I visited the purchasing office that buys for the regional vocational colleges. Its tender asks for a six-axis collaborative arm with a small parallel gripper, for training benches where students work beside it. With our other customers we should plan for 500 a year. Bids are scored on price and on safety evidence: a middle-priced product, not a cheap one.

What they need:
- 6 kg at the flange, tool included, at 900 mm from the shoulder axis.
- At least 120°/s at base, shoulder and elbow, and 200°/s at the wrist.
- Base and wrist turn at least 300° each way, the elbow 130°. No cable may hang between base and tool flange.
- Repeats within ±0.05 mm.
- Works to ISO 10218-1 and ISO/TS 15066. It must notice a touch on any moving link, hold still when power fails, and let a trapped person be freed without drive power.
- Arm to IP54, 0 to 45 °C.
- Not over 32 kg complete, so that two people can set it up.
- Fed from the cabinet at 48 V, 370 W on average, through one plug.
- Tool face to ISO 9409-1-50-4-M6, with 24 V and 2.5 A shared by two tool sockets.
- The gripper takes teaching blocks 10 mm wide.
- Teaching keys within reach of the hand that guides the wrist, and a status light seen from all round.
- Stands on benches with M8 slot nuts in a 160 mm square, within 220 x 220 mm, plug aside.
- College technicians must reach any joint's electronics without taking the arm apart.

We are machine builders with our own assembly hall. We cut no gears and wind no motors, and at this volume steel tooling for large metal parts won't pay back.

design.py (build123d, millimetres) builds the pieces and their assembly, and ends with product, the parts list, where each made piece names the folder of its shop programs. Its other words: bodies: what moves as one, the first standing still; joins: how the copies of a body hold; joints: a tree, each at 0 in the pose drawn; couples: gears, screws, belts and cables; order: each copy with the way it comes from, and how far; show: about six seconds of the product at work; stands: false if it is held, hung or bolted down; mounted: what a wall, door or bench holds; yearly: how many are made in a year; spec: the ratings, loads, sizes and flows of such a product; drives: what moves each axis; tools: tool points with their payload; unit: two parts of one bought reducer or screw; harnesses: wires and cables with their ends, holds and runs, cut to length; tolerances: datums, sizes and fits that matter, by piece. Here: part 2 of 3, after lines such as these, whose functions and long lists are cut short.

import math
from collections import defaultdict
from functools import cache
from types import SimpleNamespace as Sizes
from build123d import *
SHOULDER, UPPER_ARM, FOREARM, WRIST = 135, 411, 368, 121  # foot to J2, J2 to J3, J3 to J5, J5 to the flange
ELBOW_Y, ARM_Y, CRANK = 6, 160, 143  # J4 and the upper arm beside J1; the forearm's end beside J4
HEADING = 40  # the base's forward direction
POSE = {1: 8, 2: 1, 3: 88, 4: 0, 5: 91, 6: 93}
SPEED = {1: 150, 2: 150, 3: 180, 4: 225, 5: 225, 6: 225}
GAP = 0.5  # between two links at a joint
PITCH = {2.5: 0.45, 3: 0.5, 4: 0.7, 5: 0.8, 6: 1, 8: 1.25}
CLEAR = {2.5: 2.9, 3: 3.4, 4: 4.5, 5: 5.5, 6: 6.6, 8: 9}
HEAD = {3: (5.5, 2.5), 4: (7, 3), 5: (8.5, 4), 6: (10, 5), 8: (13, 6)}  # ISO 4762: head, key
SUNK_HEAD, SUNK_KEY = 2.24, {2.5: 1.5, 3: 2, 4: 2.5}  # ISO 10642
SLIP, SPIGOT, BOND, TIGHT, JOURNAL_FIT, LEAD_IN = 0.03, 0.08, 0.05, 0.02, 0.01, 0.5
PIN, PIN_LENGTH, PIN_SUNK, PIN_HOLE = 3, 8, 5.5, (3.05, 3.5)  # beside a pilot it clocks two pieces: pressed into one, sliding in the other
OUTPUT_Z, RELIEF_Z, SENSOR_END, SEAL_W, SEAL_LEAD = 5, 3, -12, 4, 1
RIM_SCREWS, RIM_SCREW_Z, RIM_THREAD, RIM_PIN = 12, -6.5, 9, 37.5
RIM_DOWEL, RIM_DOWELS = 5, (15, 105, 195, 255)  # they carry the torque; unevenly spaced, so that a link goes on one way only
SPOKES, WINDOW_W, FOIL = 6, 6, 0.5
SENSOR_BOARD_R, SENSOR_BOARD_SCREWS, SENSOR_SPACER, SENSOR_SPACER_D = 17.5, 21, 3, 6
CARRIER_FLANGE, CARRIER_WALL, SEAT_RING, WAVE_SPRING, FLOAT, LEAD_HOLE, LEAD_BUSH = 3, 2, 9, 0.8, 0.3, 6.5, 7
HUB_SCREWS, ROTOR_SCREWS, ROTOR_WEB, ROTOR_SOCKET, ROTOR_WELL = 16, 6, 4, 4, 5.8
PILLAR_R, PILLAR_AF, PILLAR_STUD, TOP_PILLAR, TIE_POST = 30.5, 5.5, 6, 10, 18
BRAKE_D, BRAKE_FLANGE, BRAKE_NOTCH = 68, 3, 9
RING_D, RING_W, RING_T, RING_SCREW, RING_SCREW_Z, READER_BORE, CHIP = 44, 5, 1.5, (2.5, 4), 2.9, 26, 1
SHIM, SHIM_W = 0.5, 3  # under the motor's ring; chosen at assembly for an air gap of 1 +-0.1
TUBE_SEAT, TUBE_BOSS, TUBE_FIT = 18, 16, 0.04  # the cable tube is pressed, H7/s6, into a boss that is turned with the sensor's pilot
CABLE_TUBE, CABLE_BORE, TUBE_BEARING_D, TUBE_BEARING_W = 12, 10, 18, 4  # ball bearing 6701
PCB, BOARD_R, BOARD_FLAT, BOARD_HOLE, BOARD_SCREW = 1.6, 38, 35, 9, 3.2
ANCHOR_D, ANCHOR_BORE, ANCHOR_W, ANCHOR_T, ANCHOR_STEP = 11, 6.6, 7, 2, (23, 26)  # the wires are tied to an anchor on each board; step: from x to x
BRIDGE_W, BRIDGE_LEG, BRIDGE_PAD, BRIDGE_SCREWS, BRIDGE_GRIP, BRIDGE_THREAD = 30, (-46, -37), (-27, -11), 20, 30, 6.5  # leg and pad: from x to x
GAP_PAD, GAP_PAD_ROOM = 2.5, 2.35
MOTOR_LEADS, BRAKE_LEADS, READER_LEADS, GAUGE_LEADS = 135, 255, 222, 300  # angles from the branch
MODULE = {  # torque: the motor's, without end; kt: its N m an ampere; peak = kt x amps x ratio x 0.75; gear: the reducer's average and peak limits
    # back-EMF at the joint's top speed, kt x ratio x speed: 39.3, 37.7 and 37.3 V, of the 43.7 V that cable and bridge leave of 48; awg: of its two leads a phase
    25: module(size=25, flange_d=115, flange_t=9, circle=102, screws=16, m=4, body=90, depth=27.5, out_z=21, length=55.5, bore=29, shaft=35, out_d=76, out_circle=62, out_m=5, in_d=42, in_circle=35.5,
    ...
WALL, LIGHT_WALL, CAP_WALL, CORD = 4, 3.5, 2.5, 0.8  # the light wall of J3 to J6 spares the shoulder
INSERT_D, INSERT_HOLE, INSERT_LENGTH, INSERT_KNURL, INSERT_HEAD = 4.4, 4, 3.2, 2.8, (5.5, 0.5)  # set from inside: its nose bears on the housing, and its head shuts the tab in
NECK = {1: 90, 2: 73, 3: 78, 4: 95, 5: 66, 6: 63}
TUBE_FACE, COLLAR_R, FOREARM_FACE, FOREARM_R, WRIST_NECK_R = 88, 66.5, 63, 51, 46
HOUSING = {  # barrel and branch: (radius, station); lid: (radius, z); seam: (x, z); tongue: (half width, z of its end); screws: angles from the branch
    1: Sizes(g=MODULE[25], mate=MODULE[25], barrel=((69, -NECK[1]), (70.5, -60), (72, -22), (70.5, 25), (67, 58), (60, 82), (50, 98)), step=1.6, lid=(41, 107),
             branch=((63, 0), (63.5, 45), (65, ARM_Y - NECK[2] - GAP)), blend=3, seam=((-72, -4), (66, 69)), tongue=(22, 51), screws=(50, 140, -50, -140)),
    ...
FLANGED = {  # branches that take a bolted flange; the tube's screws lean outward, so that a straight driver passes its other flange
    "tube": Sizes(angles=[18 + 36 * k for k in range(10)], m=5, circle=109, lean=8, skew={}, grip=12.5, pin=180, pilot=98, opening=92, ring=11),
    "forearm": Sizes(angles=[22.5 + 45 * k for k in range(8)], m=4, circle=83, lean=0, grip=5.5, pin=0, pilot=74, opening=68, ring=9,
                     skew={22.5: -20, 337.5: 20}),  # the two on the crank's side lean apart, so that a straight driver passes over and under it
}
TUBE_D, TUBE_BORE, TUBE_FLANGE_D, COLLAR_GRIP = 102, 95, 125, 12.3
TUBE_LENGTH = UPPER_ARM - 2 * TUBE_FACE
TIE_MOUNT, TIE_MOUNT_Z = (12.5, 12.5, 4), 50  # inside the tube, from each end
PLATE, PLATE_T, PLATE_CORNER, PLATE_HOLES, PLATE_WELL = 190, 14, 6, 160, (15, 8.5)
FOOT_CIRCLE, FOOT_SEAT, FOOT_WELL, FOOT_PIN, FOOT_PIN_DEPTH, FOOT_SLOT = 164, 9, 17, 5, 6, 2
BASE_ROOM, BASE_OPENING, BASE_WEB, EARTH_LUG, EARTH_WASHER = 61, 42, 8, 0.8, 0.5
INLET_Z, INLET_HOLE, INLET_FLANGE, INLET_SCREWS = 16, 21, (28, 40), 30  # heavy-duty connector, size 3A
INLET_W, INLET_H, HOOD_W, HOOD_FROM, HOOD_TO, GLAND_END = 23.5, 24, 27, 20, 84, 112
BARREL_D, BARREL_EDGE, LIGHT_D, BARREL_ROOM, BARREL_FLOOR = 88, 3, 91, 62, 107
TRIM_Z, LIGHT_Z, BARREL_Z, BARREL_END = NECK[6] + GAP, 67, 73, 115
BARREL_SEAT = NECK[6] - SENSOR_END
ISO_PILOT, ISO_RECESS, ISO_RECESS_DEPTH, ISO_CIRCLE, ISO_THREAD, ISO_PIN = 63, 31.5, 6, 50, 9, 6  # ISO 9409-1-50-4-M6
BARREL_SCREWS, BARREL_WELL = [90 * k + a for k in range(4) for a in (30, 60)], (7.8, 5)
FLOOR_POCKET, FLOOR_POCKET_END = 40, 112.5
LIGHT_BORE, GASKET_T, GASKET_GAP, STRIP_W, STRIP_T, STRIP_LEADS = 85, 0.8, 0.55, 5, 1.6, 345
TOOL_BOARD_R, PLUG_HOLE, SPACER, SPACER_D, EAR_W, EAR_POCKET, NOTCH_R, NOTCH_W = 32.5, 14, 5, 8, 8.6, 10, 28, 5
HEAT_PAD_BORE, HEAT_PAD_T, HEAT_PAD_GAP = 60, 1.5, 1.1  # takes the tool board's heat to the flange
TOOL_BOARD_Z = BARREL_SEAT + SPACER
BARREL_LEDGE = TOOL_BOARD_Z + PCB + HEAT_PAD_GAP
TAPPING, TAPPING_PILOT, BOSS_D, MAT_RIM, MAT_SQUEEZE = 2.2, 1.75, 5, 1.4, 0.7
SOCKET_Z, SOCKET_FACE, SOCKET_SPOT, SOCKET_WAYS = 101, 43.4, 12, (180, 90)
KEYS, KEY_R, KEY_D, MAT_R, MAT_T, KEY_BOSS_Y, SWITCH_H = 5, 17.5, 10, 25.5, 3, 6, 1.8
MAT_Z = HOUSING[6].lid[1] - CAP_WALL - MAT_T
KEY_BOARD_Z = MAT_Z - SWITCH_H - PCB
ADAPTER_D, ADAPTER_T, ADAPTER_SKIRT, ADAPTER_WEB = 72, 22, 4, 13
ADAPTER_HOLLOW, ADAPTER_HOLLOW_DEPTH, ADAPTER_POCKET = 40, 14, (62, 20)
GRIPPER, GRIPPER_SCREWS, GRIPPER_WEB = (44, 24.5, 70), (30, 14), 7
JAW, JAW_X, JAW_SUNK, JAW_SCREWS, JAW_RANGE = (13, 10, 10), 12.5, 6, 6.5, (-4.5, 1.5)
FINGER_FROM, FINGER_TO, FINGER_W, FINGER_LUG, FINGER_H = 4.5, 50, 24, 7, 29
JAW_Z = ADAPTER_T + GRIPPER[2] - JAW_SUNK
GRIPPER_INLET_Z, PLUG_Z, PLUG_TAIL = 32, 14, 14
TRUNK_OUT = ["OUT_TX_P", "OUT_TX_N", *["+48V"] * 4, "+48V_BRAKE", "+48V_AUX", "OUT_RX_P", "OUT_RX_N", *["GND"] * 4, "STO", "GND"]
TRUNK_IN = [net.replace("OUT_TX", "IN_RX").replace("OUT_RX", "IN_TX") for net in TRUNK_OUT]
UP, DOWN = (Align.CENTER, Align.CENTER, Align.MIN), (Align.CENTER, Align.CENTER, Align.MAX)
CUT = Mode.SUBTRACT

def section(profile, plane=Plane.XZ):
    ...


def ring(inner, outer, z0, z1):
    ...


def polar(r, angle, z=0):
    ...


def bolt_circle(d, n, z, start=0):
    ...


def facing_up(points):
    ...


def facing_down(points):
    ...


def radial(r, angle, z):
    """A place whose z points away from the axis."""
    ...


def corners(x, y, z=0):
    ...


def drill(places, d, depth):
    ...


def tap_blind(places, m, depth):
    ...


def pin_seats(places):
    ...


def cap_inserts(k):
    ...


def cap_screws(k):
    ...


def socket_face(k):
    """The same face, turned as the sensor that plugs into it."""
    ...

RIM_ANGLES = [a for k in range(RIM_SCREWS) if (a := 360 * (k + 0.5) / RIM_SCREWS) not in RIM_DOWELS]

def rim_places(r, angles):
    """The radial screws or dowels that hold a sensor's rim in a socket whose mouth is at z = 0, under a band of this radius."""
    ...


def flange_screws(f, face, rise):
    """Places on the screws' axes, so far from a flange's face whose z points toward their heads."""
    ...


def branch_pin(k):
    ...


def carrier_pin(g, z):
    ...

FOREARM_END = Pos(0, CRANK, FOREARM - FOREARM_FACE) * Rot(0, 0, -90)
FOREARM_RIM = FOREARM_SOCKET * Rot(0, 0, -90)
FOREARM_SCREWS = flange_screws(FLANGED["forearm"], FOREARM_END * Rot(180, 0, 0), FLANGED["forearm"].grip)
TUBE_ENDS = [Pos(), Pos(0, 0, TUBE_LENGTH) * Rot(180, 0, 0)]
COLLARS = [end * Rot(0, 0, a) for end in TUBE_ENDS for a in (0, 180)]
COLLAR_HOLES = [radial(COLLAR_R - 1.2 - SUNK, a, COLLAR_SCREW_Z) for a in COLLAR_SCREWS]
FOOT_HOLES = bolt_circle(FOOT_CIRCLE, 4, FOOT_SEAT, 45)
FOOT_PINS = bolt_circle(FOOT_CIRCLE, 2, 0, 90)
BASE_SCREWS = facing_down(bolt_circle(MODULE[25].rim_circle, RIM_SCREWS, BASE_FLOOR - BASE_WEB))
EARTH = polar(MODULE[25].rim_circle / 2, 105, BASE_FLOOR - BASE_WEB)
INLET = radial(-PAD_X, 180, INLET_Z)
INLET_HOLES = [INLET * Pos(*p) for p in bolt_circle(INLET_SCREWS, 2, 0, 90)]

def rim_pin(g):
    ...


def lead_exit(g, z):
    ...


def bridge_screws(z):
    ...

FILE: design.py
@cache
def make_wave_generator(size):
    g = MODULE[size]
    with BuildPart() as shaft:
        step = g.seat + g.depth + 0.4
        revolve(section([(g.bore / 2, OUTPUT_Z - 1), (g.shaft / 2, OUTPUT_Z - 1, 0.5), (g.shaft / 2, step), (g.in_d / 2, step), (g.in_d / 2, g.input_end, 0.5), (g.bore / 2, g.input_end)]), Axis.Z)
        drill(facing_up(bolt_circle(g.in_circle, ROTOR_SCREWS, g.input_end)), 3, 4.5)
    return shaft.part


@cache
def make_stator(size):
    """The lamination stack with both end windings."""
    g = MODULE[size]
    z0, z1, outer, inner = g.stack_z, g.stack_z + g.stack, g.motor / 2 - g.rim, g.air / 2 + 1.3
    with BuildPart() as stator:
        revolve(ring(g.air, g.motor, z0, z1), Axis.Z)
        revolve(section([(inner, z0 - g.overhang, 1.3), (outer, z0 - g.overhang, 1.3), (outer, z1 + g.overhang, 1.3), (inner, z1 + g.overhang, 1.3)]), Axis.Z)
        with Locations((0, 0, z0 - g.overhang), (0, 0, z1 + g.overhang)):
            with PolarLocations((outer + inner) / 2, 18):
                Box(outer - inner + 2, 1, 1.5 * g.overhang, mode=CUT)  # between the coils
    return stator.part


@cache
def make_rotor(size):
    g = MODULE[size]
    with BuildPart() as rotor:
        revolve(section([(g.rotor_bore / 2, g.input_end, LEAD_IN), (g.air / 2 - 0.6, g.input_end), (g.air / 2 - 0.6, g.stack_z + g.stack + 2), (g.rotor_bore / 2, g.stack_z + g.stack + 2)]), Axis.Z)
        with Locations((0, 0, g.input_end)):
            with PolarLocations(g.air / 2, 20):
                Box(5, 0.5, g.stack + 4, align=UP, mode=CUT)  # between the magnets
    return rotor.part


@cache
def make_bearing_ring(bore, outside, wide, outer):
    parting = (0.68 * bore + 0.32 * outside) / 2
    race, seat = (parting + 0.2, outside / 2) if outer else (parting, bore / 2)
    with BuildPart() as bearing:
        revolve(section([(race, 0), (seat, 0, 0.3), (seat, wide, 0.3), (race, wide)]), Axis.Z)
    return bearing.part


@cache
def make_wave_spring(size):
    g = MODULE[size]
    with BuildPart() as spring:
        revolve(ring(g.bearing_d - 5, g.bearing_d - 0.8, g.rear - WAVE_SPRING, g.rear), Axis.Z)
    return spring.part


@cache
def make_brake_body(size):
    """Flange, armature and coil, round the room of the friction disc."""
    g = MODULE[size]
    disc, hub, end, flange, coil, room = g.rear + BRAKE_FLANGE, g.journal / 2 + 3, g.motor_ring - 0.5, max(BRAKE_D, g.coil + 1) / 2, g.coil / 2, g.disc / 2 + 0.5
    with BuildPart() as brake:
        revolve(section([(hub, g.rear), (flange, g.rear), (flange, disc), (coil, disc), (coil, end, 0.8), (hub + 1, end), (hub + 1, disc + 2.4), (room, disc + 2.4), (room, disc), (hub, disc)]), Axis.Z)
        with BuildSketch(Plane.XY.offset(disc)):  # room for the pillars and their spanner
            with PolarLocations(PILLAR_R + BRAKE_NOTCH / 2, 3):
                SlotCenterToCenter(BRAKE_NOTCH, BRAKE_NOTCH)
        extrude(amount=g.pillar, mode=CUT)
        with BuildSketch(Plane.XY.offset(g.rear)):  # way for the motor's leads
            with PolarLocations(g.lead_r + BRAKE_NOTCH / 2, 1, MOTOR_LEADS):
                SlotCenterToCenter(BRAKE_NOTCH, LEAD_HOLE)
        extrude(amount=g.pillar, mode=CUT)
        drill(facing_up(bolt_circle(2 * PILLAR_R, 3, disc)), CLEAR[3], BRAKE_FLANGE)
    return brake.part


@cache
def make_brake_disc(size):
    g = MODULE[size]
    with BuildPart() as disc:
        revolve(ring(g.hollow, g.journal + 5, g.rear + 0.5, g.rear + 11), Axis.Z)
        revolve(ring(g.hollow, g.disc, g.rear + BRAKE_FLANGE + 0.2, g.rear + BRAKE_FLANGE + 2.2), Axis.Z)
        with BuildSketch(Plane.XY.offset(g.rear)):  # it slides on the shaft's flats, and finds its own place between armature and flange
            Circle((g.tail + SPIGOT) / 2)
            Rectangle(g.flats + SPIGOT, g.disc, mode=Mode.INTERSECT)
        extrude(amount=g.pillar, mode=CUT)
    return disc.part


@cache
def make_encoder_ring(seat, nose=0):
    """The motor's ring stops on the shim at its shaft's shoulder, the output's with a nose on the tube's bearing."""
    (m, length), bore = RING_SCREW, (seat + SLIP) / 2
    with BuildPart() as magnet:
        revolve(section([(bore, 0), (RING_D / 2, 0), (RING_D / 2, RING_T), (seat / 2 + length, RING_T), (seat / 2 + length, RING_W), (bore, RING_W)]), Axis.Z)
        if nose:
            revolve(ring(2 * bore, seat + 1.8, -nose, 0), Axis.Z)
        drill([ring_screw(seat)], m, length + 1)
    return magnet.part


@cache
def make_shim(size):
    seat = MODULE[size].ring_seat
    with BuildPart() as shim:
        revolve(ring(seat + SPIGOT, seat + 2 * SHIM_W, -SHIM, 0), Axis.Z)
    return shim.part


def ring_screw(seat):
    return radial(seat / 2 + RING_SCREW[1], 180, RING_SCREW_Z)


@cache
def make_encoder_reader():
    with BuildPart() as reader:
        revolve(ring(READER_BORE, BRAKE_D, 0, PCB), Axis.Z)
        with Locations(polar(RING_D / 2 - 3, 180, PCB / 2)):  # a sensor chip on each side
            Box(5, 5, PCB + 2 * CHIP)
        with Locations(Rot(0, 0, 60) * Pos(RING_D / 2 + 5, 0, PCB)):  # the Wiegand wire, whose pulses count the joint's turns without a supply
            Box(6, 15, 5, align=UP)
        drill(facing_up(bolt_circle(2 * PILLAR_R, 3, PCB)), BOARD_SCREW, PCB)
    return reader.part


@cache
def make_gauge_foil(size):
    g = MODULE[size]
    with BuildPart() as foil:
        revolve(ring(2 * g.window_r - WINDOW_W - 1.5, 2 * g.window_r + WINDOW_W - 1, g.web - FOIL, g.web), Axis.Z)
    return foil.part


@cache
def make_joint_seal(size):
    """As sold: its back is larger than the housing's bore, and its lip smaller than the sensor's rim."""
    g = MODULE[size]
    rim, bore = g.sensor_d / 2 - 0.3, g.seal_bore / 2 + 0.15
    with BuildPart() as seal:
        revolve(section([(bore, LEAD_IN), (bore, SEAL_W), (bore - 1.2, SEAL_W), (bore - 1.2, 1.7), (rim, 2.5), (rim, 1.7), (bore - 1.4, LEAD_IN)]), Axis.Z)
    return seal.part


@cache
def make_pillar(length):
    with BuildPart() as pillar:
        with BuildSketch():
            RegularPolygon(PILLAR_AF / 2, 6, major_radius=False, rotation=30)
        extrude(amount=length)
        Cylinder(1.5, PILLAR_STUD + 2 * (length > TOP_PILLAR), align=DOWN)
        drill([Pos(0, 0, length)], 3, 7)
    return pillar.part


@cache
def make_gap_pad():
    with BuildPart() as pad:
        Box(BRIDGE_PAD[1] - BRIDGE_PAD[0], BRIDGE_W, GAP_PAD, align=UP)
    return pad.part


@cache
def make_lead_bush():
    with BuildPart() as bush:
        revolve(section([(LEAD_HOLE / 2 - 0.5, -LEAD_BUSH), ((LEAD_HOLE - BOND) / 2, -LEAD_BUSH, 0.2), ((LEAD_HOLE - BOND) / 2, 0), (LEAD_HOLE / 2 - 0.5, 0, 0.3)]), Axis.Z)
    return bush.part


# ---- Tool end
ISO_HOLES, ISO_PIN_AT = bolt_circle(ISO_CIRCLE, 4, WRIST, 45), (-ISO_CIRCLE / 2, 0, WRIST)
BARREL_HOLES = [polar(MODULE[17].rim_circle / 2, a, BARREL_END) for a in BARREL_SCREWS]
BARREL_PIN = polar(MODULE[17].rim_circle / 2, 90 - RIM_PIN, BARREL_SEAT)
SOCKETS = [radial(SOCKET_FACE, a, SOCKET_Z) for a in SOCKET_WAYS]
TOOL_FLANGE = [(0, FLOOR_POCKET_END), (FLOOR_POCKET / 2, FLOOR_POCKET_END), (FLOOR_POCKET / 2, BARREL_FLOOR, LEAD_IN),
               (BARREL_ROOM / 2, BARREL_FLOOR), (BARREL_ROOM / 2, BARREL_LEDGE), (TOOL_BOARD_R + GAP, BARREL_LEDGE), (TOOL_BOARD_R + GAP, BARREL_SEAT),
               (MODULE[17].sensor_d / 2, BARREL_SEAT), (MODULE[17].sensor_d / 2, BARREL_Z, 0.3), (BARREL_D / 2, BARREL_Z), (BARREL_D / 2, BARREL_END),
               (ISO_PILOT / 2, BARREL_END), (ISO_PILOT / 2, WRIST, LEAD_IN), (ISO_RECESS / 2, WRIST, LEAD_IN), (ISO_RECESS / 2, WRIST - ISO_RECESS_DEPTH), (0, WRIST - ISO_RECESS_DEPTH)]
RIM_D, TRIM_FIT = MODULE[17].sensor_d - SLIP, 0.1  # the aluminium ring stays tight on the steel rim of a warm wrist
STRIP_Z, TRIM_COLLAR = NECK[6] - RIM_SCREW_Z, (RIM_D / 2 + STRIP_T + 0.2, LIGHT_BORE / 2 - 0.1)
TRIM_RING = [((RIM_D - TRIM_FIT) / 2, TRIM_Z, 0.3), (BARREL_D / 2, TRIM_Z, 0.3), (BARREL_D / 2, LIGHT_Z), (TRIM_COLLAR[1], LIGHT_Z), (TRIM_COLLAR[1], LIGHT_Z + 1.5), (TRIM_COLLAR[0], LIGHT_Z + 1.5),
             (TRIM_COLLAR[0], LIGHT_Z - 0.2), ((RIM_D - TRIM_FIT) / 2, LIGHT_Z - 0.2)]  # its collar centres the light ring
LIGHT_INSIDE = [(LIGHT_BORE / 2, LIGHT_Z + GASKET_GAP), (LIGHT_BORE / 2 + 0.1, BARREL_Z - GASKET_GAP)]
EAR_R, POCKET_END = MODULE[17].rim_circle / 2, TOOL_BOARD_Z + PCB + 4.6


def board_ears(wide):
    with BuildSketch() as sketch:
        with PolarLocations(EAR_R - 6, 4):
            SlotCenterToCenter(12, wide)
    return sketch.sketch


@cache
def make_tool_flange():
    with BuildPart() as flange:
        revolve(section(TOOL_FLANGE), Axis.Z)
        fillet(flange.edges().filter_by(GeomType.CIRCLE).group_by(SortBy.RADIUS)[-1].sort_by(Axis.Z)[-1], BARREL_EDGE)
        extrude(board_ears(EAR_POCKET), POCKET_END, mode=CUT)
        tap_blind(facing_up(ISO_HOLES), 6, ISO_THREAD)
        drill([Pos(*ISO_PIN_AT)], ISO_PIN, ISO_PIN)
        drill(facing_up(BARREL_HOLES), CLEAR[4], BARREL_END - BARREL_SEAT)
        drill(facing_up(BARREL_HOLES), *BARREL_WELL)
        drill(facing_down([BARREL_PIN]), *PIN_HOLE)
        drill(SOCKETS, 8, SOCKET_FACE - BARREL_ROOM / 2 + 1)  # M8 x 1
        drill([p * Rot(180, 0, 0) for p in SOCKETS], SOCKET_SPOT, 2)
    return flange.part


@cache
def make_trim_ring():
    with BuildPart() as trim:
        revolve(section(TRIM_RING), Axis.Z)
    return trim.part


@cache
def make_light_ring():
    with BuildPart() as light:
        (_, low), (_, high) = LIGHT_INSIDE
        revolve(section([*LIGHT_INSIDE, (LIGHT_D / 2, high), (LIGHT_D / 2 - 0.2, low, 0.8)]), Axis.Z)
    return light.part


@cache
def make_tool_board():
    ears = board_ears(EAR_W)
    with BuildPart() as board:
        with BuildSketch():
            Circle(TOOL_BOARD_R)
            add(ears)
            Circle(PLUG_HOLE / 2, mode=CUT)
            with PolarLocations(EAR_R, 4):
                Circle(CLEAR[4] / 2, mode=CUT)
            with PolarLocations(NOTCH_R + NOTCH_W, 1, STRIP_LEADS):  # way for the light's leads
                SlotCenterToCenter(2 * NOTCH_W, NOTCH_W, mode=CUT)
        extrude(amount=PCB)
    return board.part


@cache
def make_key_board():
    with BuildPart() as board:
        with BuildSketch():
            Circle(MAT_R)
            with Locations((0, -KEY_BOSS_Y), (0, KEY_BOSS_Y)):
                Circle(TAPPING / 2 + 0.1, mode=CUT)
        extrude(amount=PCB)
    return board.part


@cache
def make_key_mat():
    with BuildPart() as mat:
        foot = -SWITCH_H - MAT_SQUEEZE  # the board presses the rim, which seals the mat to the lid
        revolve(section([(0, 0), (MAT_R - MAT_RIM - 0.4, 0), (MAT_R - MAT_RIM - 0.2, foot), (MAT_R - 0.2, foot), (MAT_R, 0), (MAT_R, MAT_T), (0, MAT_T)]), Axis.Z)
        with PolarLocations(KEY_R, KEYS):
            Cone(KEY_D / 2 + 0.15, KEY_D / 2 - 0.1, MAT_T + CAP_WALL + 0.8, align=UP)
        fillet(mat.edges().group_by(Axis.Z)[-1], 0.6)
        drill(facing_up((0, y, MAT_T) for y in (-KEY_BOSS_Y, KEY_BOSS_Y)), BOSS_D, MAT_T)
    return mat.part


@cache
def make_tool_socket():
    with BuildPart() as socket:
        with BuildSketch():
            RegularPolygon(5, 6, major_radius=False)
        extrude(amount=2.5)
        with Locations((0, 0, -6)):
            Cylinder(4, 13, align=UP)
        drill(facing_up([(0, 0, 7), *bolt_circle(4, 7, 7)]), 0.7, 4)
    return socket.part


@cache
def make_socket_cap():
    with BuildPart() as cap:
        revolve(section([(0, 7), (4, 7), (4, 3), (5.2, 3), (5.2, 8.5, 0.5), (0, 8.5)]), Axis.Z)
        with Locations(*bolt_circle(10.6, 20, 3)):
            Cylinder(0.4, 6, align=UP, mode=CUT)
    return cap.part


@cache
def make_tool_plug():
    """An angled plug; its cable leaves along +x."""
    with BuildPart() as plug:
        revolve(section([(0, 7), (4, 7), (4, 3), (5.2, 3), (5.2, 10), (4.5, 10), (4.5, PLUG_Z + 4.5, 1.5), (0, PLUG_Z + 4.5)]), Axis.Z)
        with Locations(radial(0, 0, PLUG_Z)):
            Cone(3.8, 2.8, PLUG_TAIL, align=UP)
    return plug.part


@cache
def make_base_connector():
    """Bulkhead housing with its insert."""
    with BuildPart() as inlet:
        with BuildSketch():
            RectangleRounded(*INLET_FLANGE, 4)
        extrude(amount=2.5)
        with BuildSketch():
            RectangleRounded(INLET_W, INLET_W, 2)
        extrude(amount=INLET_H)
        Cylinder(INLET_HOLE / 2 - 0.5, 12, align=DOWN)
        drill(facing_up([*bolt_circle(15, 12, INLET_H), (0, 0, INLET_H)]), 1.6, 8)
        drill(facing_up(bolt_circle(INLET_SCREWS, 2, 2.5, 90)), BOARD_SCREW, 2.5)
    return inlet.part


@cache
def make_cable_hood():
    with BuildPart() as hood:
        with BuildSketch(Plane.XY.offset(HOOD_FROM)):
            RectangleRounded(HOOD_W, HOOD_W, 3)
        extrude(amount=HOOD_TO - HOOD_FROM)
        chamfer(hood.edges().group_by(Axis.Z)[-1], 1)
        with Locations((-3, 0, HOOD_FROM + 4)):
            Box(HOOD_W - 2, HOOD_W + 3, 8, align=UP)
        with BuildSketch(Plane.XY.offset(HOOD_FROM)):
            RectangleRounded(INLET_W + 0.1, INLET_W + 0.1, 2)
        extrude(amount=INLET_H - HOOD_FROM, mode=CUT)
        drill([Pos(0, 0, HOOD_TO)], 20, HOOD_TO - INLET_H - 15)
    return hood.part


@cache
def make_cable_gland():
    """M20 x 1.5."""
    length = GLAND_END - HOOD_TO
    with BuildPart() as gland:
        revolve(section([(0, -6), (10, -6), (10, 0), (11, 0), (11, length, 4), (0, length)]), Axis.Z)
        for z, high in ((0, 4), (10, 11)):
            with BuildSketch(Plane.XY.offset(z)):
                RegularPolygon(12, 6, major_radius=False)
            extrude(amount=high)
    return gland.part


# ---- Gripper
ADAPTER = [(0, ADAPTER_HOLLOW_DEPTH), (ADAPTER_HOLLOW / 2, ADAPTER_HOLLOW_DEPTH, 2), (ADAPTER_HOLLOW / 2, 0),
           ((ISO_PILOT + SPIGOT) / 2, 0), ((ISO_PILOT + SPIGOT) / 2, -ADAPTER_SKIRT, LEAD_IN), (ADAPTER_D / 2, -ADAPTER_SKIRT, LEAD_IN), (ADAPTER_D / 2, ADAPTER_T, 1.5), (0, ADAPTER_T)]


@cache
def make_adapter():
    with BuildPart() as adapter:
        revolve(section(ADAPTER), Axis.Z)
        with BuildSketch():
            SlotOverall(*ADAPTER_POCKET, rotation=90)
        extrude(amount=ADAPTER_HOLLOW_DEPTH, mode=CUT)
        drill(facing_up(bolt_circle(ISO_CIRCLE, 4, ADAPTER_T, 45)), CLEAR[6], ADAPTER_T)
        drill(facing_up(bolt_circle(ISO_CIRCLE, 4, ADAPTER_T, 45)), HEAD[6][0] + 1, ADAPTER_T - ADAPTER_WEB)
        drill(facing_down(corners(*GRIPPER_SCREWS)), CLEAR[3], ADAPTER_T)
        drill(facing_down(corners(*GRIPPER_SCREWS)), HEAD[3][0] + 1, ADAPTER_T - GRIPPER_WEB)
        drill(facing_down([(ISO_PIN_AT[0], 0, 0)]), ISO_PIN - TIGHT, ISO_PIN + 1)
        pin_seats(facing_up(bolt_circle(GRIPPER_SCREWS[0], 2, ADAPTER_T)))
    return adapter.part


@cache
def make_gripper_body():
    long, wide, high = GRIPPER
    with BuildPart() as body:
        Box(long, wide, high, align=UP)
        chamfer(body.edges().filter_by(Axis.Z), 2)
        with Locations((0, 0, high)):  # the jaws' guide
            Box(2 * (JAW_X + JAW_RANGE[1]) + JAW[0], JAW[1] + 0.1, JAW_SUNK + 0.05, align=DOWN, mode=CUT)
        with Locations(radial(long / 2, 0, GRIPPER_INLET_Z)):  # cable gland
            Cylinder(4, 6, align=UP)
        drill(facing_down(corners(*GRIPPER_SCREWS)), 3, 6)
        drill(facing_down(bolt_circle(GRIPPER_SCREWS[0], 2, 0)), *PIN_HOLE)
    return body.part


@cache
def make_gripper_jaw():
    with BuildPart() as jaw:
        Box(*JAW, align=UP)
        drill(facing_up(bolt_circle(JAW_SCREWS, 2, JAW[2])), 3, 6)
    return jaw.part


@cache
def make_finger():
    x0, x1, lug = FINGER_FROM - JAW_X, FINGER_TO - JAW_X, JAW[0] / 2 + 2
    with BuildPart() as finger:
        extrude(section([(x0, 0), (lug, 0, 1), (lug, FINGER_LUG, 2), (x1, FINGER_LUG, 1), (x1, FINGER_H, 1), (x0, FINGER_H, 1)]), FINGER_W / 2, both=True)
        drill(facing_down(bolt_circle(JAW_SCREWS, 2, 0)), CLEAR[3], FINGER_LUG)
        with BuildSketch(Plane.XY.offset(FINGER_LUG)):  # one well for both screws
            SlotCenterToCenter(JAW_SCREWS, HEAD[3][0] + 0.7)
        extrude(amount=FINGER_H, mode=CUT)
    return finger.part


# ---- Standard fasteners
def hex_socket(z, key, depth):
    with BuildSketch(Plane.XY.offset(z)) as sketch:
        RegularPolygon(key / 2, 6, major_radius=False)
    extrude(sketch.sketch, -depth, mode=CUT)


@cache
def make_cap_screw(m, length):
    head, key = HEAD[m]
    with BuildPart() as screw:
        revolve(section([(0, -length), (m / 2, -length, 0.12 * m), (m / 2, 0), (head / 2, 0), (head / 2, m, 0.1 * m), (0, m)]), Axis.Z)
        hex_socket(m, key, 0.55 * m)
    return screw.part


@cache
def make_sunk_screw(m, length):
    with BuildPart() as screw:
        revolve(section([(0, -length), (m / 2, -length, 0.1 * m), (m / 2, (1 - SUNK_HEAD) * m / 2), (SUNK_HEAD * m / 2, 0), (0, 0)]), Axis.Z)
        hex_socket(0, SUNK_KEY[m], 0.44 * m)
    return screw.part


@cache
def make_set_screw(m, length):
    with BuildPart() as screw:
        revolve(section([(0, -length), (m / 2, -length, 0.12 * m), (m / 2, 0), (0, 0)]), Axis.Z)
        hex_socket(0, 0.52 * m, 0.6 * m)
    return screw.part


@cache
def make_tapping_screw(length):
    with BuildPart() as screw:
        revolve(section([(0, -length), (0.2, -length), (TAPPING / 2, 1.8 - length), (TAPPING / 2, 0), (2.1, 0), (2.1, 1.8, 0.7), (0, 1.8)]), Axis.Z)
        with Locations(Pos(0, 0, 1.8), Pos(0, 0, 1.8) * Rot(0, 0, 90)):
            Box(2.2, 0.5, 2, mode=CUT)
    return screw.part


@cache
def make_insert():
    """As sold: the knurl is larger than its hole, and melts its way in."""
    head, high = INSERT_HEAD
    with BuildPart() as insert:
        revolve(ring(2.5, INSERT_HOLE, -INSERT_LENGTH, 0), Axis.Z)
        with BuildSketch(Plane.XY.offset(-INSERT_LENGTH)):
            with PolarLocations(INSERT_HOLE / 2, 12):
                RegularPolygon((INSERT_D - INSERT_HOLE) / 2, 4)
        extrude(amount=INSERT_KNURL)
        revolve(ring(2.5, head, -INSERT_LENGTH - high, -INSERT_LENGTH), Axis.Z)
    return insert.part


@cache
def make_ring(inner, outer, z0, z1):
    """Shims, washers, spacers, gaskets, pads and strips."""
    with BuildPart() as plain:
        revolve(ring(inner, outer, z0, z1), Axis.Z)
    return plain.part


@cache
def make_tie_mount():
    with BuildPart() as mount:
        Box(*TIE_MOUNT, align=UP)
        with Locations((0, 0, TUBE_BORE / 2)):  # its foam back follows the tube
            Cylinder(TUBE_BORE / 2, TIE_MOUNT[0], rotation=(0, 90, 90), mode=Mode.INTERSECT)
        with Locations((0, 0, 2.2)):
            Box(3.2, TIE_MOUNT[1], 1.4, mode=CUT)
        with Locations((0, -4.5, 1.5), (0, 4.5, 1.5)):
            Box(TIE_MOUNT[0], 5, 3, align=UP, mode=CUT)
    return mount.part


@cache
def make_dowel(d, length, puller=0):
    with BuildPart() as pin:
        revolve(section([(0, 0), (d / 2, 0, 0.4), (d / 2, length, 0.4), (0, length)]), Axis.Z)
        if puller:
            drill([Pos(0, 0, length)], puller, 2 * puller)
    return pin.part


# ---- Where everything stands, what moves as one, and the order of assembly
def frame(origin, x, z):
    return Plane(origin, x, z).location


def point(place, *at):
    return [round(v, 3) for v in (place * Pos(*at)).position]


def way(place, *along):
    return [round(v, 6) for v in (place * Pos(*along)).position - place.position]


BASE = Pos(0, 0, PLATE_T) * Rot(0, 0, HEADING)
LINK = {1: BASE * Pos(0, 0, SHOULDER) * Rot(0, 0, POSE[1])}
LINK[2] = LINK[1] * Rot(0, POSE[2], 0)
LINK[3] = LINK[2] * Pos(0, ELBOW_Y, UPPER_ARM) * Rot(0, POSE[3], 0)
LINK[4] = LINK[3] * Rot(0, 0, POSE[4])
LINK[5] = LINK[4] * Pos(0, 0, FOREARM) * Rot(0, POSE[5], 0)
LINK[6] = LINK[5] * Rot(0, 0, POSE[6])
AXIS = {k: (0, 1, 0) if k in (2, 3, 5) else (0, 0, 1) for k in LINK}
HOME = {  # each housing
    1: LINK[1] * frame((0, 0, 0), (0, 1, 0), (0, 0, 1)),
    2: LINK[2] * frame((0, ARM_Y, 0), (0, 0, 1), (0, 1, 0)),
    3: LINK[2] * frame((0, ARM_Y, UPPER_ARM), (0, 0, -1), (0, 1, 0)),
    4: LINK[3] * frame((0, 0, 0), (0, 1, 0), (0, 0, -1)),
    5: LINK[4] * frame((0, CRANK, FOREARM), (0, 0, -1), (0, 1, 0)),
    6: LINK[5] * frame((0, 0, 0), (0, 1, 0), (0, 0, -1)),
}
CASE = {k: HOME[k] * Pos(0, 0, -NECK[k]) for k in LINK}  # each module, and its output side
OUTPUT = {k: CASE[k] * Rot(0, 0, POSE[k] if k in (3, 5) else -POSE[k]) for k in LINK}
TUBE = LINK[2] * frame((0, ARM_Y, TUBE_FACE), (0, 1, 0), (0, 0, 1))
TOOL = LINK[6] * Pos(0, 0, WRIST)
LINKS = ["base", "shoulder", "upper arm", "elbow", "forearm", "wrist", "flange"]
CASE_BODY = {k: LINKS[k if k < 3 else k - 1] for k in LINK}
OUTPUT_BODY = {k: LINKS[k - 1 if k < 3 else k] for k in LINK}

WHITE_PAINT, WHITE_PLASTIC, ANODISED = "#f2f1ee paint", "#f2f1ee plastic", "anodised aluminium"
AT, BODIES, PIECES, JOINS, ORDER, PAIRS = defaultdict(list), defaultdict(list, base=[]), {}, [], [], []


def made(material, finish):
    return {"material": material, "finish": finish}


def bought(name, material, finish, grams, threads=()):
    return {"bought": name, "material": material, "finish": finish, "grams": grams, **({"threads": list(threads)} if threads else {})}


def threads(m, points, depth, male=False, pitch=None):
    return [{"male": male, "d": m, "pitch": pitch or PITCH[m], "from": [x, y, z], "to": [x, y, z + depth]} for x, y, z in points]


def put(steps, name, what, body, places, side=1, travel=20, **how):
    """Places copies of a piece, which come in along their own z from that side, and returns their names."""
    PIECES[name] = what if "bought" in what else {"folder": name.lower().replace(" ", "_"), **what}
    names, by_way = [], defaultdict(list)
    for place in places if isinstance(places, list) else [places]:
        AT[name].append(place)
        names.append(f"{name}-{len(AT[name])}")
        by_way[tuple(way(place, *(side if isinstance(side, tuple) else (0, 0, side))))].append(names[-1])
    BODIES[body] += names
    steps += [{"put": copies, **(how or {"from": list(along), "travel": travel})} for along, copies in by_way.items()]
    return names if isinstance(places, list) else names[0]


def together(steps, count):
    """The parts of one bought unit go in at one step."""
    steps[-count:] = [{**steps[-count], "put": [copy for step in steps[-count:] for copy in step["put"]]}]


def fit_group(steps, name, inner, along, travel):
    steps += [{"group": name, "steps": inner}, {"put": ["@" + name], "from": along, "travel": travel}]


def cap_screws_in(steps, m, length, body, places, travel=0, name="Screw", **finish):
    return put(steps, f"{name} M{m}x{length}, thread lock", {"bought": f"ISO4762 M{m}x{length}", **finish}, body, places, 1, travel or length + 2)


def pins_in(steps, host, body, faces):
    for pin in put(steps, "Clocking pin", {"bought": f"ISO2338 {PIN}x{PIN_LENGTH}"}, body, [face * Pos(0, 0, -PIN_SUNK) for face in faces], 1, 40):
        JOINS.append([pin, host, "press"])


def screws_aside(m, length, body, centre, places, name="Screw", **finish):
    """A ring of screws that come in from the side, under what overhangs them."""
    for place in places:
        x, y, _ = (centre.inverse() * place).position
        put(ORDER, f"{name} M{m}x{length}, thread lock", {"bought": f"ISO4762 M{m}x{length}", **finish}, body, place, path=[way(place, 0, 0, length + 5), way(centre, 3 * x, 3 * y, 0)])


def sunk_screws_in(steps, name, m, length, body, places):
    return put(steps, name, {"bought": f"ISO10642 M{m}x{length}", "finish": "bright steel"}, body, places, 1, length + 2)

def encoder_ring_on(steps, name, encoder, seat, body, place, side):
    (m, length), hole = RING_SCREW, ring_screw(seat)
    thread = {"male": False, "d": m, "pitch": PITCH[m], "from": point(hole, 0, 0, 0), "to": point(hole, 0, 0, -length)}
    put(steps, name, bought(encoder, "steel with a ferrite track", "blackened steel", 20, [thread]), body, place, side, 100)
    put(steps, "Set screw, thread lock", {"bought": f"ISO4026 M{m}x{length}"}, body, place * hole, 1, 60)


def build_joint(k):
    """One joint on the bench, where its zero is stored against its pins and its torque sensor is calibrated, also for tilt."""
    g, case, output, fixed, driven, spinning = HOUSING[k].g, CASE[k], OUTPUT[k], CASE_BODY[k], OUTPUT_BODY[k], f"J{k} rotor"
    j, n, motor_steps, gear_steps, sensor_steps = Sizes(steps=[]), g.size, [], [], []
    reducer = f"strain wave reducer with crossed roller bearing, high-torque hollow unit {n}, {g.ratio} to 1, {g.gear[0]} N m on average, peak {g.gear[1]} N m, bore {g.bore}"
    motor = f"frameless torque motor {g.motor} x {g.stack}, bore {g.rotor_bore}, {g.torque} N m, 48 V, {g.kt} N m/A, wound for {SPEED[k] * g.ratio // 6} rpm, two leads a phase"
    brake = f"spring-applied hollow-shaft brake {g.brake} N m, 48 V 8 W, coil {g.coil}, bore {g.tail} with two flats"
    encoder = "absolute magnetic multi-turn encoder, two rings and reader with Wiegand turn counter, 19 bit, two separately supplied channels, BiSS Safety"
    j.housing = put(j.steps, f"J{k} housing", made("aluminium A356", WHITE_PAINT), fixed, HOME[k])
    pins_in(j.steps, j.housing, fixed, [case * carrier_pin(g, g.ledge), *([HOME[k] * branch_pin(k)] if isinstance(HOUSING[k].mate, str) else [])])

    j.carrier = put(motor_steps, f"Motor carrier {n}", made("aluminium 6061-T6", "aluminium"), fixed, case)
    j.stator = put(motor_steps, f"Stator {n}", bought(motor, "laminated silicon steel and copper", "copper", g.grams[3] + g.grams[4]), fixed, case, -1, 70)
    bush = put(motor_steps, "Lead bush", bought(f"insulating bush {LEAD_HOLE} x {LEAD_HOLE - 1} x {LEAD_BUSH}", "PA6", "black plastic", 0.1), fixed, case * lead_exit(g, g.rear))
    fit_group(j.steps, f"J{k} motor", motor_steps, way(case, 0, 0, -1), g.rear + 5)

    j.gear = put(gear_steps, f"Reducer case {n}", bought(reducer, "alloy steel", "grey steel", g.grams[0]), fixed, case)
    j.output = put(gear_steps, f"Reducer output {n}", bought(reducer, "bearing steel", "bright steel", g.grams[1], threads(g.out_m, bolt_circle(g.out_circle, HUB_SCREWS, OUTPUT_Z), 1.5 * g.out_m)), driven, output)
    j.wave = put(gear_steps, f"Wave generator {n}", bought(reducer, "alloy steel", "bright steel", g.grams[2], threads(3, bolt_circle(g.in_circle, ROTOR_SCREWS, g.input_end), -4.5)), spinning, case)
    together(gear_steps, 3)
    shaft = put(gear_steps, f"Rotor shaft {n}", made("alloy steel 42CrMo4", "blackened steel"), spinning, case)
    cap_screws_in(gear_steps, 3, 8, spinning, [case * Pos(*p) for p in bolt_circle(g.in_circle, ROTOR_SCREWS, g.input_end + ROTOR_WEB)], 70)
    j.rotor = put(gear_steps, f"Rotor {n}", bought(motor, "steel ring with neodymium magnets", "nickel", g.grams[5]), spinning, case, 1, 70)
    fit_group(j.steps, f"J{k} gear", gear_steps, way(case, 0, 0, -1), g.reader + 5)
    cap_screws_in(j.steps, g.m, 20 if g.m == 4 else 18, fixed, [case * p for p in facing_down(bolt_circle(g.circle, g.screws, g.seat - g.flange_t))], 45)
    seal = put(j.steps, f"Joint seal {n}", bought(f"low-friction rotary lip seal {g.sensor_d} x {g.seal_bore} x 3.5, NBR", "rubber NBR", "black rubber", 3), fixed, case, -1)

    j.sensor = put(sensor_steps, f"Torque sensor {n}", made("alloy steel 42CrMo4", "blackened steel"), driven, output)
    pins_in(sensor_steps, j.sensor, driven, [output * rim_pin(g)] if k in (1, 6) else [])
    j.tube = put(sensor_steps, f"Cable tube {n}", made("stainless steel 304", "bright steel"), driven, output, 1, TUBE_SEAT + 5)
    j.foil = put(sensor_steps, f"Strain gauge foil {n}", bought(f"strain gauge ring foil {2 * g.window_r:g}, two full shear bridges of 1000 ohm, each on two opposite spokes, with leads", "polyimide", "#c8862a plastic", 1), driven, output, -1)
    j.hub = output * facing_down([(0, 0, g.web - SENSOR_SPACER)])[0]
    spacer = bought(f"aluminium round spacer M3 x {SENSOR_SPACER}, plain, outside {SENSOR_SPACER_D}", "aluminium", "aluminium", 0.2)
    put(sensor_steps, "Sensor spacer", spacer, driven, [j.hub * Pos(*p) for p in bolt_circle(SENSOR_BOARD_SCREWS, 2, -SENSOR_SPACER)])
    j.converter = put(sensor_steps, "Sensor board", made("FR4", "green"), driven, j.hub)
    j.sensor_anchor = put(sensor_steps, "Sensor anchor", made("PA6-GF30", "black plastic"), driven, j.hub)
    j.gauged = cap_screws_in(sensor_steps, 3, 12, driven, [j.hub * Pos(*p) for p in bolt_circle(SENSOR_BOARD_SCREWS, 2, PCB + ANCHOR_T)])[-1]
    fit_group(j.steps, f"J{k} sensor", sensor_steps, way(case, 0, 0, -1), g.board + 5)
    cap_screws_in(j.steps, g.out_m, 2 * math.ceil((g.hub + 1.2 * g.out_m) / 2), driven, [output * p for p in facing_down(bolt_circle(g.out_circle, HUB_SCREWS, g.web))], 25)

    inner = put(j.steps, f"Bearing inner ring {n}", {"bought": f"BEARING {g.bearing}"}, spinning, case * Pos(0, 0, g.bearing_z), 1, 120)
    put(j.steps, f"Bearing outer ring {n}", {"bought": f"BEARING {g.bearing}"}, fixed, case * Pos(0, 0, g.bearing_z))
    together(j.steps, 2)
    put(j.steps, f"Wave spring {n}", {**bought(f"wave spring washer for a {g.bearing_d} bore, free height 1.6", "spring steel", "blackened steel", 0.5), "flexible": True}, fixed, case, 1, 120)
    j.brake = put(j.steps, f"Brake body {n}", bought(brake, "steel and copper", "zinc steel", g.grams[6] - 25), fixed, case, 1, 120)
    put(j.steps, f"Brake disc {n}", bought(brake, "steel with friction lining", "grey steel", 25), spinning, case)
    together(j.steps, 2)
    posts = lambda z: [case * Rot(0, 0, a) * Pos(PILLAR_R, 0, z) for a in (0, 120, 240)]
    pillar = lambda length, stud: bought(f"hexagon standoff M3 x {length}, male and female", "nickel-plated brass", "nickel", 0.2 * length, threads(3, [(0, 0, 0)], -stud, True) + threads(3, [(0, 0, length)], -7))
    put(j.steps, f"Pillar {g.pillar}", pillar(g.pillar, PILLAR_STUD + 2), fixed, posts(g.rear + BRAKE_FLANGE), 1, 120)
    shim = bought(f"shim ring {g.ring_seat} x {g.ring_seat + 2 * SHIM_W} x {SHIM}, steel, chosen from 0.1 to 1.0 in steps of 0.1", "steel", "bright steel", round(0.037 * (g.ring_seat + SHIM_W), 1))
    put(j.steps, f"Encoder shim {n}", shim, spinning, case * Pos(0, 0, g.motor_ring), 1, 100)
    encoder_ring_on(j.steps, f"Motor encoder ring {n}", encoder, g.ring_seat, spinning, case * Pos(0, 0, g.motor_ring + RING_W) * Rot(180, 0, 0), -1)
    reader_steps, thin = [], bought(f"ball bearing 6701ZZ, {CABLE_TUBE} x {TUBE_BEARING_D} x {TUBE_BEARING_W}", "bearing steel", "bright steel", 1.5)
    holder = put(reader_steps, "Bearing holder", made("aluminium 6061-T6", "aluminium"), fixed, case * Pos(0, 0, g.tube_bearing))
    tube_rings = [put(reader_steps, f"Tube bearing {side} ring", thin, body, case * Pos(0, 0, g.tube_bearing), -1) for side, body in (("inner", driven), ("outer", fixed))]
    together(reader_steps, 2)
    j.reader = put(reader_steps, "Encoder reader", bought(encoder, "glass epoxy", "#1c3f8f plastic", 10), fixed, case * Pos(0, 0, g.reader), -1)
    fit_group(j.steps, f"J{k} reader", reader_steps, way(case, 0, 0, 1), 100)
    encoder_ring_on(j.steps, "Output encoder ring", encoder, CABLE_TUBE, driven, case * Pos(0, 0, g.output_ring), 1)
    if n == 25:
        bridge = put(j.steps, "Heat bridge", made("aluminium 6063-T6", "aluminium"), fixed, case, 1, 100)
        cap_screws_in(j.steps, 3, BRIDGE_GRIP + 5, fixed, [case * p for p in bridge_screws(g.rear + BRIDGE_GRIP)], 100)
        pad = bought(f"self-adhesive soft thermal gap pad, 5 W/m K, {BRIDGE_PAD[1] - BRIDGE_PAD[0]} x {BRIDGE_W} x {GAP_PAD}", "silicone", "#9db4cf plastic", 3.5)
        JOINS.append([put(j.steps, "Gap pad", pad, fixed, case * Pos(sum(BRIDGE_PAD) / 2, 0, g.board - GAP_PAD_ROOM), 1, 100), bridge, "glue"])
    j.pillars = put(j.steps, f"Pillar {TOP_PILLAR}", pillar(TOP_PILLAR, PILLAR_STUD), fixed, posts(g.reader + PCB), 1, 100)
    j.board = put(j.steps, "Drive board", made("FR4", "green"), fixed, case * Pos(0, 0, g.board), 1, 100)
    j.drive_anchor = put(j.steps, "Drive anchor", made("PA6-GF30", "black plastic"), fixed, case * Pos(0, 0, g.board), 1, 100)
    j.post = put(j.steps, f"Pillar {TIE_POST}", pillar(TIE_POST, PILLAR_STUD + 2), fixed, posts(g.board + PCB + ANCHOR_T)[0], 1, 100)
    j.last = cap_screws_in(j.steps, 3, 8, fixed, posts(g.board + PCB)[1:], 100)[-1]
    JOINS.extend([[j.stator, j.carrier, "glue"], [j.rotor, shaft, "glue"], [inner, shaft, "press"], [j.tube, j.sensor, "press"], [j.foil, j.sensor, "glue"],
                  [seal, j.housing, "press"], [bush, j.carrier, "glue"], [holder, j.reader, "glue"], [tube_rings[1], holder, "glue"]])
    return j


def plug_in(k, host, socket, r, body):
    """The radial screws and dowels round joint k's torque sensor, which stays with the link that it was reamed with, and the band over them."""
    length = 12 if r == WRIST_NECK_R else 16
    dowel = bought(f"pull dowel pin DIN 7979, {RIM_DOWEL} m6 x {length}", "hardened steel", "bright steel", round(0.13 * length, 1))
    dowels = put(ORDER, f"Rim dowel {length}", dowel, body, [socket * p * Pos(0, 0, -length) for p in rim_places(r, RIM_DOWELS)])
    JOINS.extend([pin, piece, "press"] for pin in dowels for piece in (host, J[k].sensor))
    PAIRS.append([copy.rsplit("-", 1)[0] for copy in (host, J[k].sensor)])
    sunk_screws_in(ORDER, f"Rim screw M4x{length}, thread lock", 4, length, body, [socket * p for p in rim_places(r, RIM_ANGLES)])
    band = put(ORDER, f"Seam band {HOUSING[k].g.size}", made("silicone", WHITE_PLASTIC), body, socket, in_place="threaded")
    JOINS.append([band, host, "press"])


COVER_SCREW = "Cover screw M2.5x6, nylon patch"
J = {k: build_joint(k) for k in LINK}

# Base and shoulder
plate = put(ORDER, "Adapter plate", made("aluminium 6061-T6", ANODISED), "base", BASE)
for pin in put(ORDER, "Foot pin", {"bought": "ISO2338 5x16"}, "base", [BASE * Pos(x, y, FOOT_PIN_DEPTH - 17) for x, y, _ in FOOT_PINS]):
    JOINS.append([pin, plate, "press"])
JOINS.append([put(ORDER, "Foot cord", bought("self-adhesive EPDM foam cord 2 x 1.2, cut to length", "foam", "#8d8d8d plastic", 0.3), "base", BASE), plate, "glue"])
base = put(J[1].steps, "Base", made("aluminium A356", "#b9b9ba paint"), "base", BASE, -1)
cap_screws_in(J[1].steps, 4, 16, "base", [BASE * p for p in BASE_SCREWS], 45)
connector = "heavy-duty connector kit 3A, 21 pins, 6.5 A, IP65: bulkhead housing with leads, hood and locking lever"
inlet = put(J[1].steps, "Base connector", bought(connector, "zinc", "#8f8c8c paint", 45), "base", BASE * INLET)
cap_screws_in(J[1].steps, 3, 8, "base", [BASE * p * Pos(0, 0, 2.5) for p in INLET_HOLES])
steps, on_lug = [], BASE * facing_down([EARTH])[0] * Pos(0, 0, EARTH_LUG)
earth = put(steps, "Earth screw", {"bought": "ISO4762 M4x8"}, "base", on_lug * Pos(0, 0, EARTH_WASHER))
put(steps, "Earth washer", {"bought": "DIN137 M4"}, "base", on_lug, -1)
fit_group(J[1].steps, "earth", steps, [0, 0, -1], 35)
fit_group(ORDER, "J1", J[1].steps, [0, 0, 1], 20)
screws_aside(8, 20, "base", BASE, [BASE * Pos(*p) for p in FOOT_HOLES])
hood = put(ORDER, "Cable hood", bought(connector, "zinc", "#8f8c8c paint", 70, threads(20, [(0, 0, HOOD_TO)], -8, False, 1.5)), "base", BASE * INLET, 1, 60)
gland = put(ORDER, "Cable gland", bought("cable gland M20 x 1.5, for 7 to 13", "nickel-plated brass", "nickel", 35, threads(20, [(0, 0, 0)], -6, True, 1.5)), "base", BASE * INLET * Pos(0, 0, HOOD_TO))
fit_group(ORDER, "J2", J[2].steps, way(CASE[2], 0, 0, 1), 30)
plug_in(2, J[1].housing, HOME[1] * socket_face(1), HOUSING[1].branch[-1][0], "shoulder")

# Upper arm and elbow
tube_screws = [flange_screws(FLANGED["tube"], TUBE * end, FLANGED["tube"].grip) for end in TUBE_ENDS]
steps, MOUNTS = [], [TUBE * radial(TUBE_BORE / 2, 0, z) * Rot(180, 0, 0) for z in (TIE_MOUNT_Z, TUBE_LENGTH - TIE_MOUNT_Z)]
arm_tube = put(steps, "Upper arm tube", made("aluminium 6061-T6", ANODISED), "upper arm", TUBE)
mounts = put(steps, "Tie mount", bought("self-adhesive cable tie mount 12.5 x 12.5", "PA6", WHITE_PLASTIC, 0.4), "upper arm", MOUNTS, path=[way(MOUNTS[0], 0, 0, 10), way(TUBE, 0, 0, TUBE_LENGTH)])
JOINS += [[mount, arm_tube, "glue"] for mount in mounts]
fit_group(ORDER, "tube", steps, way(TUBE, 0, 0, 1), 20)
cap_screws_in(ORDER, 5, 25, "upper arm", tube_screws[0])
fit_group(ORDER, "J3", J[3].steps, way(TUBE, 0, 0, 1), 20)
cap_screws_in(ORDER, 5, 25, "upper arm", tube_screws[1])
for collar in COLLARS:
    put(ORDER, "Collar half", made("PC-ABS", WHITE_PLASTIC), "upper arm", TUBE * collar, (0, 1, 0), 80)
    sunk_screws_in(ORDER, COVER_SCREW, 2.5, 6, "upper arm", [TUBE * collar * p for p in COLLAR_HOLES])
fit_group(ORDER, "J4", J[4].steps, way(CASE[3], 0, 0, -1), 30)
plug_in(3, J[4].housing, HOME[4] * socket_face(4), HOUSING[4].branch[-1][0], "elbow")

# Forearm and wrist
forearm = put(ORDER, "Forearm", made("aluminium A356", WHITE_PAINT), "forearm", LINK[4])
plug_in(4, forearm, LINK[4] * FOREARM_RIM, WRIST_NECK_R, "forearm")
fit_group(ORDER, "J5", J[5].steps, way(LINK[4], 0, 0, 1), 20)
screws_aside(4, 14, "forearm", LINK[4] * FOREARM_END, [LINK[4] * p for p in FOREARM_SCREWS], "Wrist screw", finish="bright steel")
fit_group(ORDER, "J6", J[6].steps, way(CASE[5], 0, 0, -1), 30)
plug_in(5, J[6].housing, HOME[6] * socket_face(6), WRIST_NECK_R, "wrist")

# Tool end
GASKET = bought(f"closed-cell foam gasket {LIGHT_BORE} x {BARREL_D} x {GASKET_T}", "foam", WHITE_PLASTIC, 0.1)
JOINS.append([put(ORDER, "Trim ring", made("aluminium 6061-T6", "chrome"), "flange", LINK[6]), J[6].sensor, "press"])
strip = put(ORDER, "Light strip", bought("self-adhesive RGB COB LED strip 5 x 250, 24 V 1.8 W, with leads", "silicone and polyimide", WHITE_PLASTIC, 3), "flange", LINK[6], in_place="wound")
JOINS.append([strip, J[6].sensor, "glue"])
put(ORDER, "Light gasket", GASKET, "flange", LINK[6] * Pos(0, 0, LIGHT_Z))
put(ORDER, "Light ring", made("PC", "#e4ecff plastic"), "flange", LINK[6])
put(ORDER, "Light gasket", GASKET, "flange", LINK[6] * Pos(0, 0, BARREL_Z - GASKET_T))
put(ORDER, "Board spacer", bought(f"aluminium round spacer M4 x {SPACER}, plain, outside {SPACER_D}", "aluminium", "aluminium", 0.5), "flange", [LINK[6] * Pos(*p) for p in bolt_circle(2 * EAR_R, 4, BARREL_SEAT)])
tool_board = put(ORDER, "Tool board", made("FR4", "green"), "flange", LINK[6] * Pos(0, 0, TOOL_BOARD_Z))
tool_board_screw = cap_screws_in(ORDER, 4, 12, "flange", [LINK[6] * Pos(*p) for p in bolt_circle(2 * EAR_R, 4, TOOL_BOARD_Z + PCB)])[-1]
steps = []
flange = put(steps, "Tool flange", made("aluminium 6061-T6", ANODISED), "flange", LINK[6])
JOINS.append([put(steps, "Heat pad", bought(f"self-adhesive thermal gap pad, 3 W/m K, ring {HEAT_PAD_BORE} x {2 * TOOL_BOARD_R:g} x {HEAT_PAD_T}", "silicone", "#9db4cf plastic", 1.5), "flange", LINK[6], -1), flange, "glue"])
socket_threads = threads(8, [(0, 0, 0)], -6, True, 1) + threads(8, [(0, 0, 2.5)], 4.5, True, 1)
sockets = put(steps, "Tool socket", bought("circular connector M8 A, 8 pins, panel, front mount, with leads, 30 V, 1.5 A", "nickel-plated brass", "nickel", 6, socket_threads), "flange", [LINK[6] * p for p in SOCKETS])
put(steps, "Socket cap", bought("protective screw cap M8", "PA6", "black plastic", 0.5, threads(8, [(0, 0, 3)], 4, False, 1)), "flange", LINK[6] * SOCKETS[0])
fit_group(ORDER, "flange", steps, way(TOOL, 0, 0, 1), 40)
cap_screws_in(ORDER, 4, 40, "flange", [LINK[6] * Pos(x, y, z - BARREL_WELL[1]) for x, y, z in BARREL_HOLES], 55, "Barrel screw", finish="bright steel")

# Caps
INSERT = bought(f"headed heat-set insert M2.5 x {INSERT_LENGTH}, knurled {INSERT_D} for a hole of {INSERT_HOLE}", "brass", "brass", 0.3, threads(2.5, [(0, 0, 0)], -INSERT_LENGTH - INSERT_HEAD[1]))
for k in LINK:
    cord = put(ORDER, f"J{k} cap cord", bought("self-adhesive EPDM foam cord 2 x 1.2, cut to length", "foam", "#8d8d8d plastic", 0.3), CASE_BODY[k], HOME[k], 1, 100)
    JOINS.append([cord, J[k].housing, "glue"])
    steps = []
    cap = put(steps, f"J{k} cap", made("PC-ABS", WHITE_PLASTIC), CASE_BODY[k], HOME[k])
    for insert in put(steps, "Cap insert", INSERT, CASE_BODY[k], [HOME[k] * p for p in cap_inserts(k)], -1):
        JOINS.append([insert, cap, "press"])  # pressed in hot
    if k == 6:
        put(steps, "Key mat", made("silicone", "#d6d6d6 plastic"), "wrist", HOME[6] * Pos(0, 0, MAT_Z), -1, 100)
        key_board = put(steps, "Keypad board", made("FR4", "green"), "wrist", HOME[6] * Pos(0, 0, KEY_BOARD_Z), -1, 100)
        put(steps, "Board screw", {"bought": "TAPPING 2.2x6.5"}, "wrist", [HOME[6] * p for p in facing_down((0, y, KEY_BOARD_Z) for y in (-KEY_BOSS_Y, KEY_BOSS_Y))], 1, 100)
    fit_group(ORDER, f"J{k} cover", steps, way(HOME[k], 0, 0, 1), 100)
    sunk_screws_in(ORDER, COVER_SCREW, 2.5, 6, CASE_BODY[k], [HOME[k] * p for p in cap_screws(k)])

# Gripper
steps, unit = [], "electric parallel gripper 44 x 25 x 70, 24 V 0.3 A, stroke 2 x 6, 140 N, with motor, encoder and controller"
adapter = put(steps, "Gripper adapter", made("aluminium 6061-T6", ANODISED), "flange", TOOL)
pins_in(steps, adapter, "flange", [TOOL * Pos(*p) for p in bolt_circle(GRIPPER_SCREWS[0], 2, ADAPTER_T)])
gripper = put(steps, "Gripper body", bought(unit, "aluminium", "#4b4543 paint", 260, threads(3, corners(*GRIPPER_SCREWS), 6)), "flange", TOOL * Pos(0, 0, ADAPTER_T))
JAWS = {body: TOOL * Rot(0, 0, a) * Pos(JAW_X, 0, JAW_Z) for body, a in (("left jaw", 0), ("right jaw", 180))}
jaws = [put(steps, "Gripper jaw", bought(unit, "hardened steel", "blackened steel", 10, threads(3, bolt_circle(JAW_SCREWS, 2, JAW[2]), -6)), body, place) for body, place in JAWS.items()]
together(steps, 3)
cap_screws_in(steps, 3, 12, "flange", [TOOL * p for p in facing_down(corners(*GRIPPER_SCREWS, ADAPTER_T - GRIPPER_WEB))], 35)
JOINS.append([put(steps, "Tool pin", {"bought": "ISO2338 6x12"}, "flange", TOOL * Pos(ISO_PIN_AT[0], 0, 1 - ISO_PIN), -1), adapter, "press"])
fit_group(ORDER, "gripper", steps, way(TOOL, 0, 0, 1), 20)
cap_screws_in(ORDER, 6, 20, "flange", [TOOL * Pos(*p) for p in bolt_circle(ISO_CIRCLE, 4, ADAPTER_WEB, 45)], 110)
PLUG = LINK[6] * SOCKETS[1]
tool_plug = put(ORDER, "Tool plug", bought("angled circular plug M8 A, 8 pins, with coupling nut", "TPU and nickel-plated brass", "#3a3f4a plastic", 8, threads(8, [(0, 0, 3)], 4, False, 1)), "flange", PLUG)
for body, place in JAWS.items():
    put(ORDER, "Finger", made("PETG", "#58a873 plastic"), body, place * Pos(0, 0, JAW[2]))
    put(ORDER, "Finger screw, nylon patch", {"bought": "ISO4762 M3x12"}, body, [place * Pos(*p) for p in bolt_circle(JAW_SCREWS, 2, JAW[2] + FINGER_LUG)], 1, 40)

# ---- Wiring
# Four lines come from the control cabinet through the base connector, and run from drive board to drive board with five returns:
#   +48V feeds only the motor bridges, on four wires: 7.5 A, and 17 A for seconds (4.3 A a contact of 5), behind a slow 7.5 A fuse and the contactors. The cabinet's braking chopper, set to 52 V, stays on the arm's side of both.
#   +48V_AUX, behind 3.15 A, feeds logic, encoders, torque sensors and tool. No stop cuts it, so the gripper keeps its part and the cabinet keeps watching the joints.
#   +48V_BRAKE, behind 1.6 A, feeds only the brake coils. A drive's controller pulses its coil's low side, and holds the brake open on half voltage, with 2 W.
#     The high side opens when the line drops or the monitor lets go; the coil then empties into a 65 V clamp in about 10 ms.
#   STO, 24 V behind 0.1 A. A drive's gates have their 12 V only while both STO and +48V_BRAKE are live, through two switches in series that are read back.
# On a stop the drives ramp down, and two safety relays then open STO, +48V_BRAKE and the contactors: torque is off and the brakes close, whatever a drive's controller or a generating motor does.
# To free a person, a hold-to-run button on the cabinet closes +48V_BRAKE alone, and the joint chosen on the pendant opens its brake without drive power.
#   A direction is chosen with it: once the joint turns against that, the drive's monitor shuts the brake again.
# Each drive has two channels with their own processor, clock and 3.3 V: the controller reads the motor's encoder and gauge bridge A, the monitor the joint's encoder and bridge B.
# They compare each other's values every cycle, and each alone opens a switch in the gate supply and one in the brake's line. Each seals its values with its own counter and checksum
# (safety over EtherCAT), so the cabinet's two-channel safety controller finds stale or altered ones, and opens STO.
# On each drive board: motor on J3 (12.5 A, and 18.7 A for seconds, on two 10 A contacts a phase), brake on J4, both encoders on J5, the sensor board on J6; the wrist's has the keys on J7.
# EtherCAT runs on two unjacketed twisted pairs of 100 ohm, yellow with orange and white with blue, from J2 of one board to the transformers at J1 of the next.
# It ends on the tool board, which has its own 2.5 A fuse, and makes 24 V, 3 A for the tool sockets.
# In a hollow shaft the greased wires lie loose and slack at mid-travel. On each side of the joint they are left dry, wrapped in silicone tape and tied to an anchor.
# Each joint leaves the bench with this harness, whose far plug goes to its neighbour's board.
TRUNK_WIRES = {"+48V": (22, "red"), "+48V_BRAKE": (26, "violet"), "+48V_AUX": (22, "brown"), "GND": (22, "black"), "STO": (30, "grey"),
               "OUT_TX_P": (26, "twisted pair yellow"), "OUT_TX_N": (26, "twisted pair orange"), "OUT_RX_P": (26, "twisted pair white"), "OUT_RX_N": (26, "twisted pair blue")}
COLOURS = ["white", "brown", "green", "yellow", "grey", "pink", "blue", "red"]
TIE_R, TIE_DROP, PLUG_TOP, SENSE_MARKS = 37, 6, 27, "marker sleeves, ENCODER and TORQUE"
LOOP = ((59, 105, 72), (62, 130, 84), (58, 160, 110), (46, 195, 118), (43, 235, 119), (43, 275, 121), (42, 315, 140), (46, 350, 166))  # the gripper's cable round the tool: radius, angle, z
HARNESSES = []


def over_board(k, x, y, height):
    return point(CASE[k], x, y, HOUSING[k].g.board + PCB + height)


def socket_of(k, ref, **more):
    return {"board": J[k].board, "ref": ref, "out": way(CASE[k], 0, 0, 1), **more}


def leads(copy, place, pitch):
    return {"on": copy, "by": "lead", "at": point(place, 0, 0, 0), "out": way(place, 0, 0, 1), "row": way(place, 0, 1, 0), "pitch": pitch}


def pin_circle(copy, place, d, count):
    return {"on": copy, "by": "lead", "at": point(place, 0, 0, 0), "out": way(place, 0, 0, 1), "pins": {str(n + 1): point(place, *p) for n, p in enumerate([*bolt_circle(d, count - 1, 0), (0, 0, 0)])}}


def pillar_tie(k, n):
    return {"tie": J[k].pillars[n], "at": point(CASE[k], *polar(TIE_R, 120 * n, HOUSING[k].g.board - TIE_DROP)), "along": way(CASE[k], 0, 0, 1)}


def wires(nets, a, b, size, amps, colours=COLOURS):
    return [[net, f"{a}.{n + 1}", f"{b}.{n + 1}", f"AWG{size} PTFE flex {colours[n]}", amps] for n, net in enumerate(nets)]


def trunk_wires(amps, pins):
    load = {"+48V": amps / TRUNK_OUT.count("+48V"), "+48V_BRAKE": 1, "+48V_AUX": 2, "GND": max((amps + 3) / TRUNK_OUT.count("GND"), 2)}
    return [[a if a == b else f"{a}>{b}", f"out.{n}", f"in.{pins[n]}", "AWG{} PTFE flex {}".format(*TRUNK_WIRES[a]), load.get(a, 0.02)] for n, (a, b) in enumerate(zip(TRUNK_OUT, TRUNK_IN), 1) if n in pins]
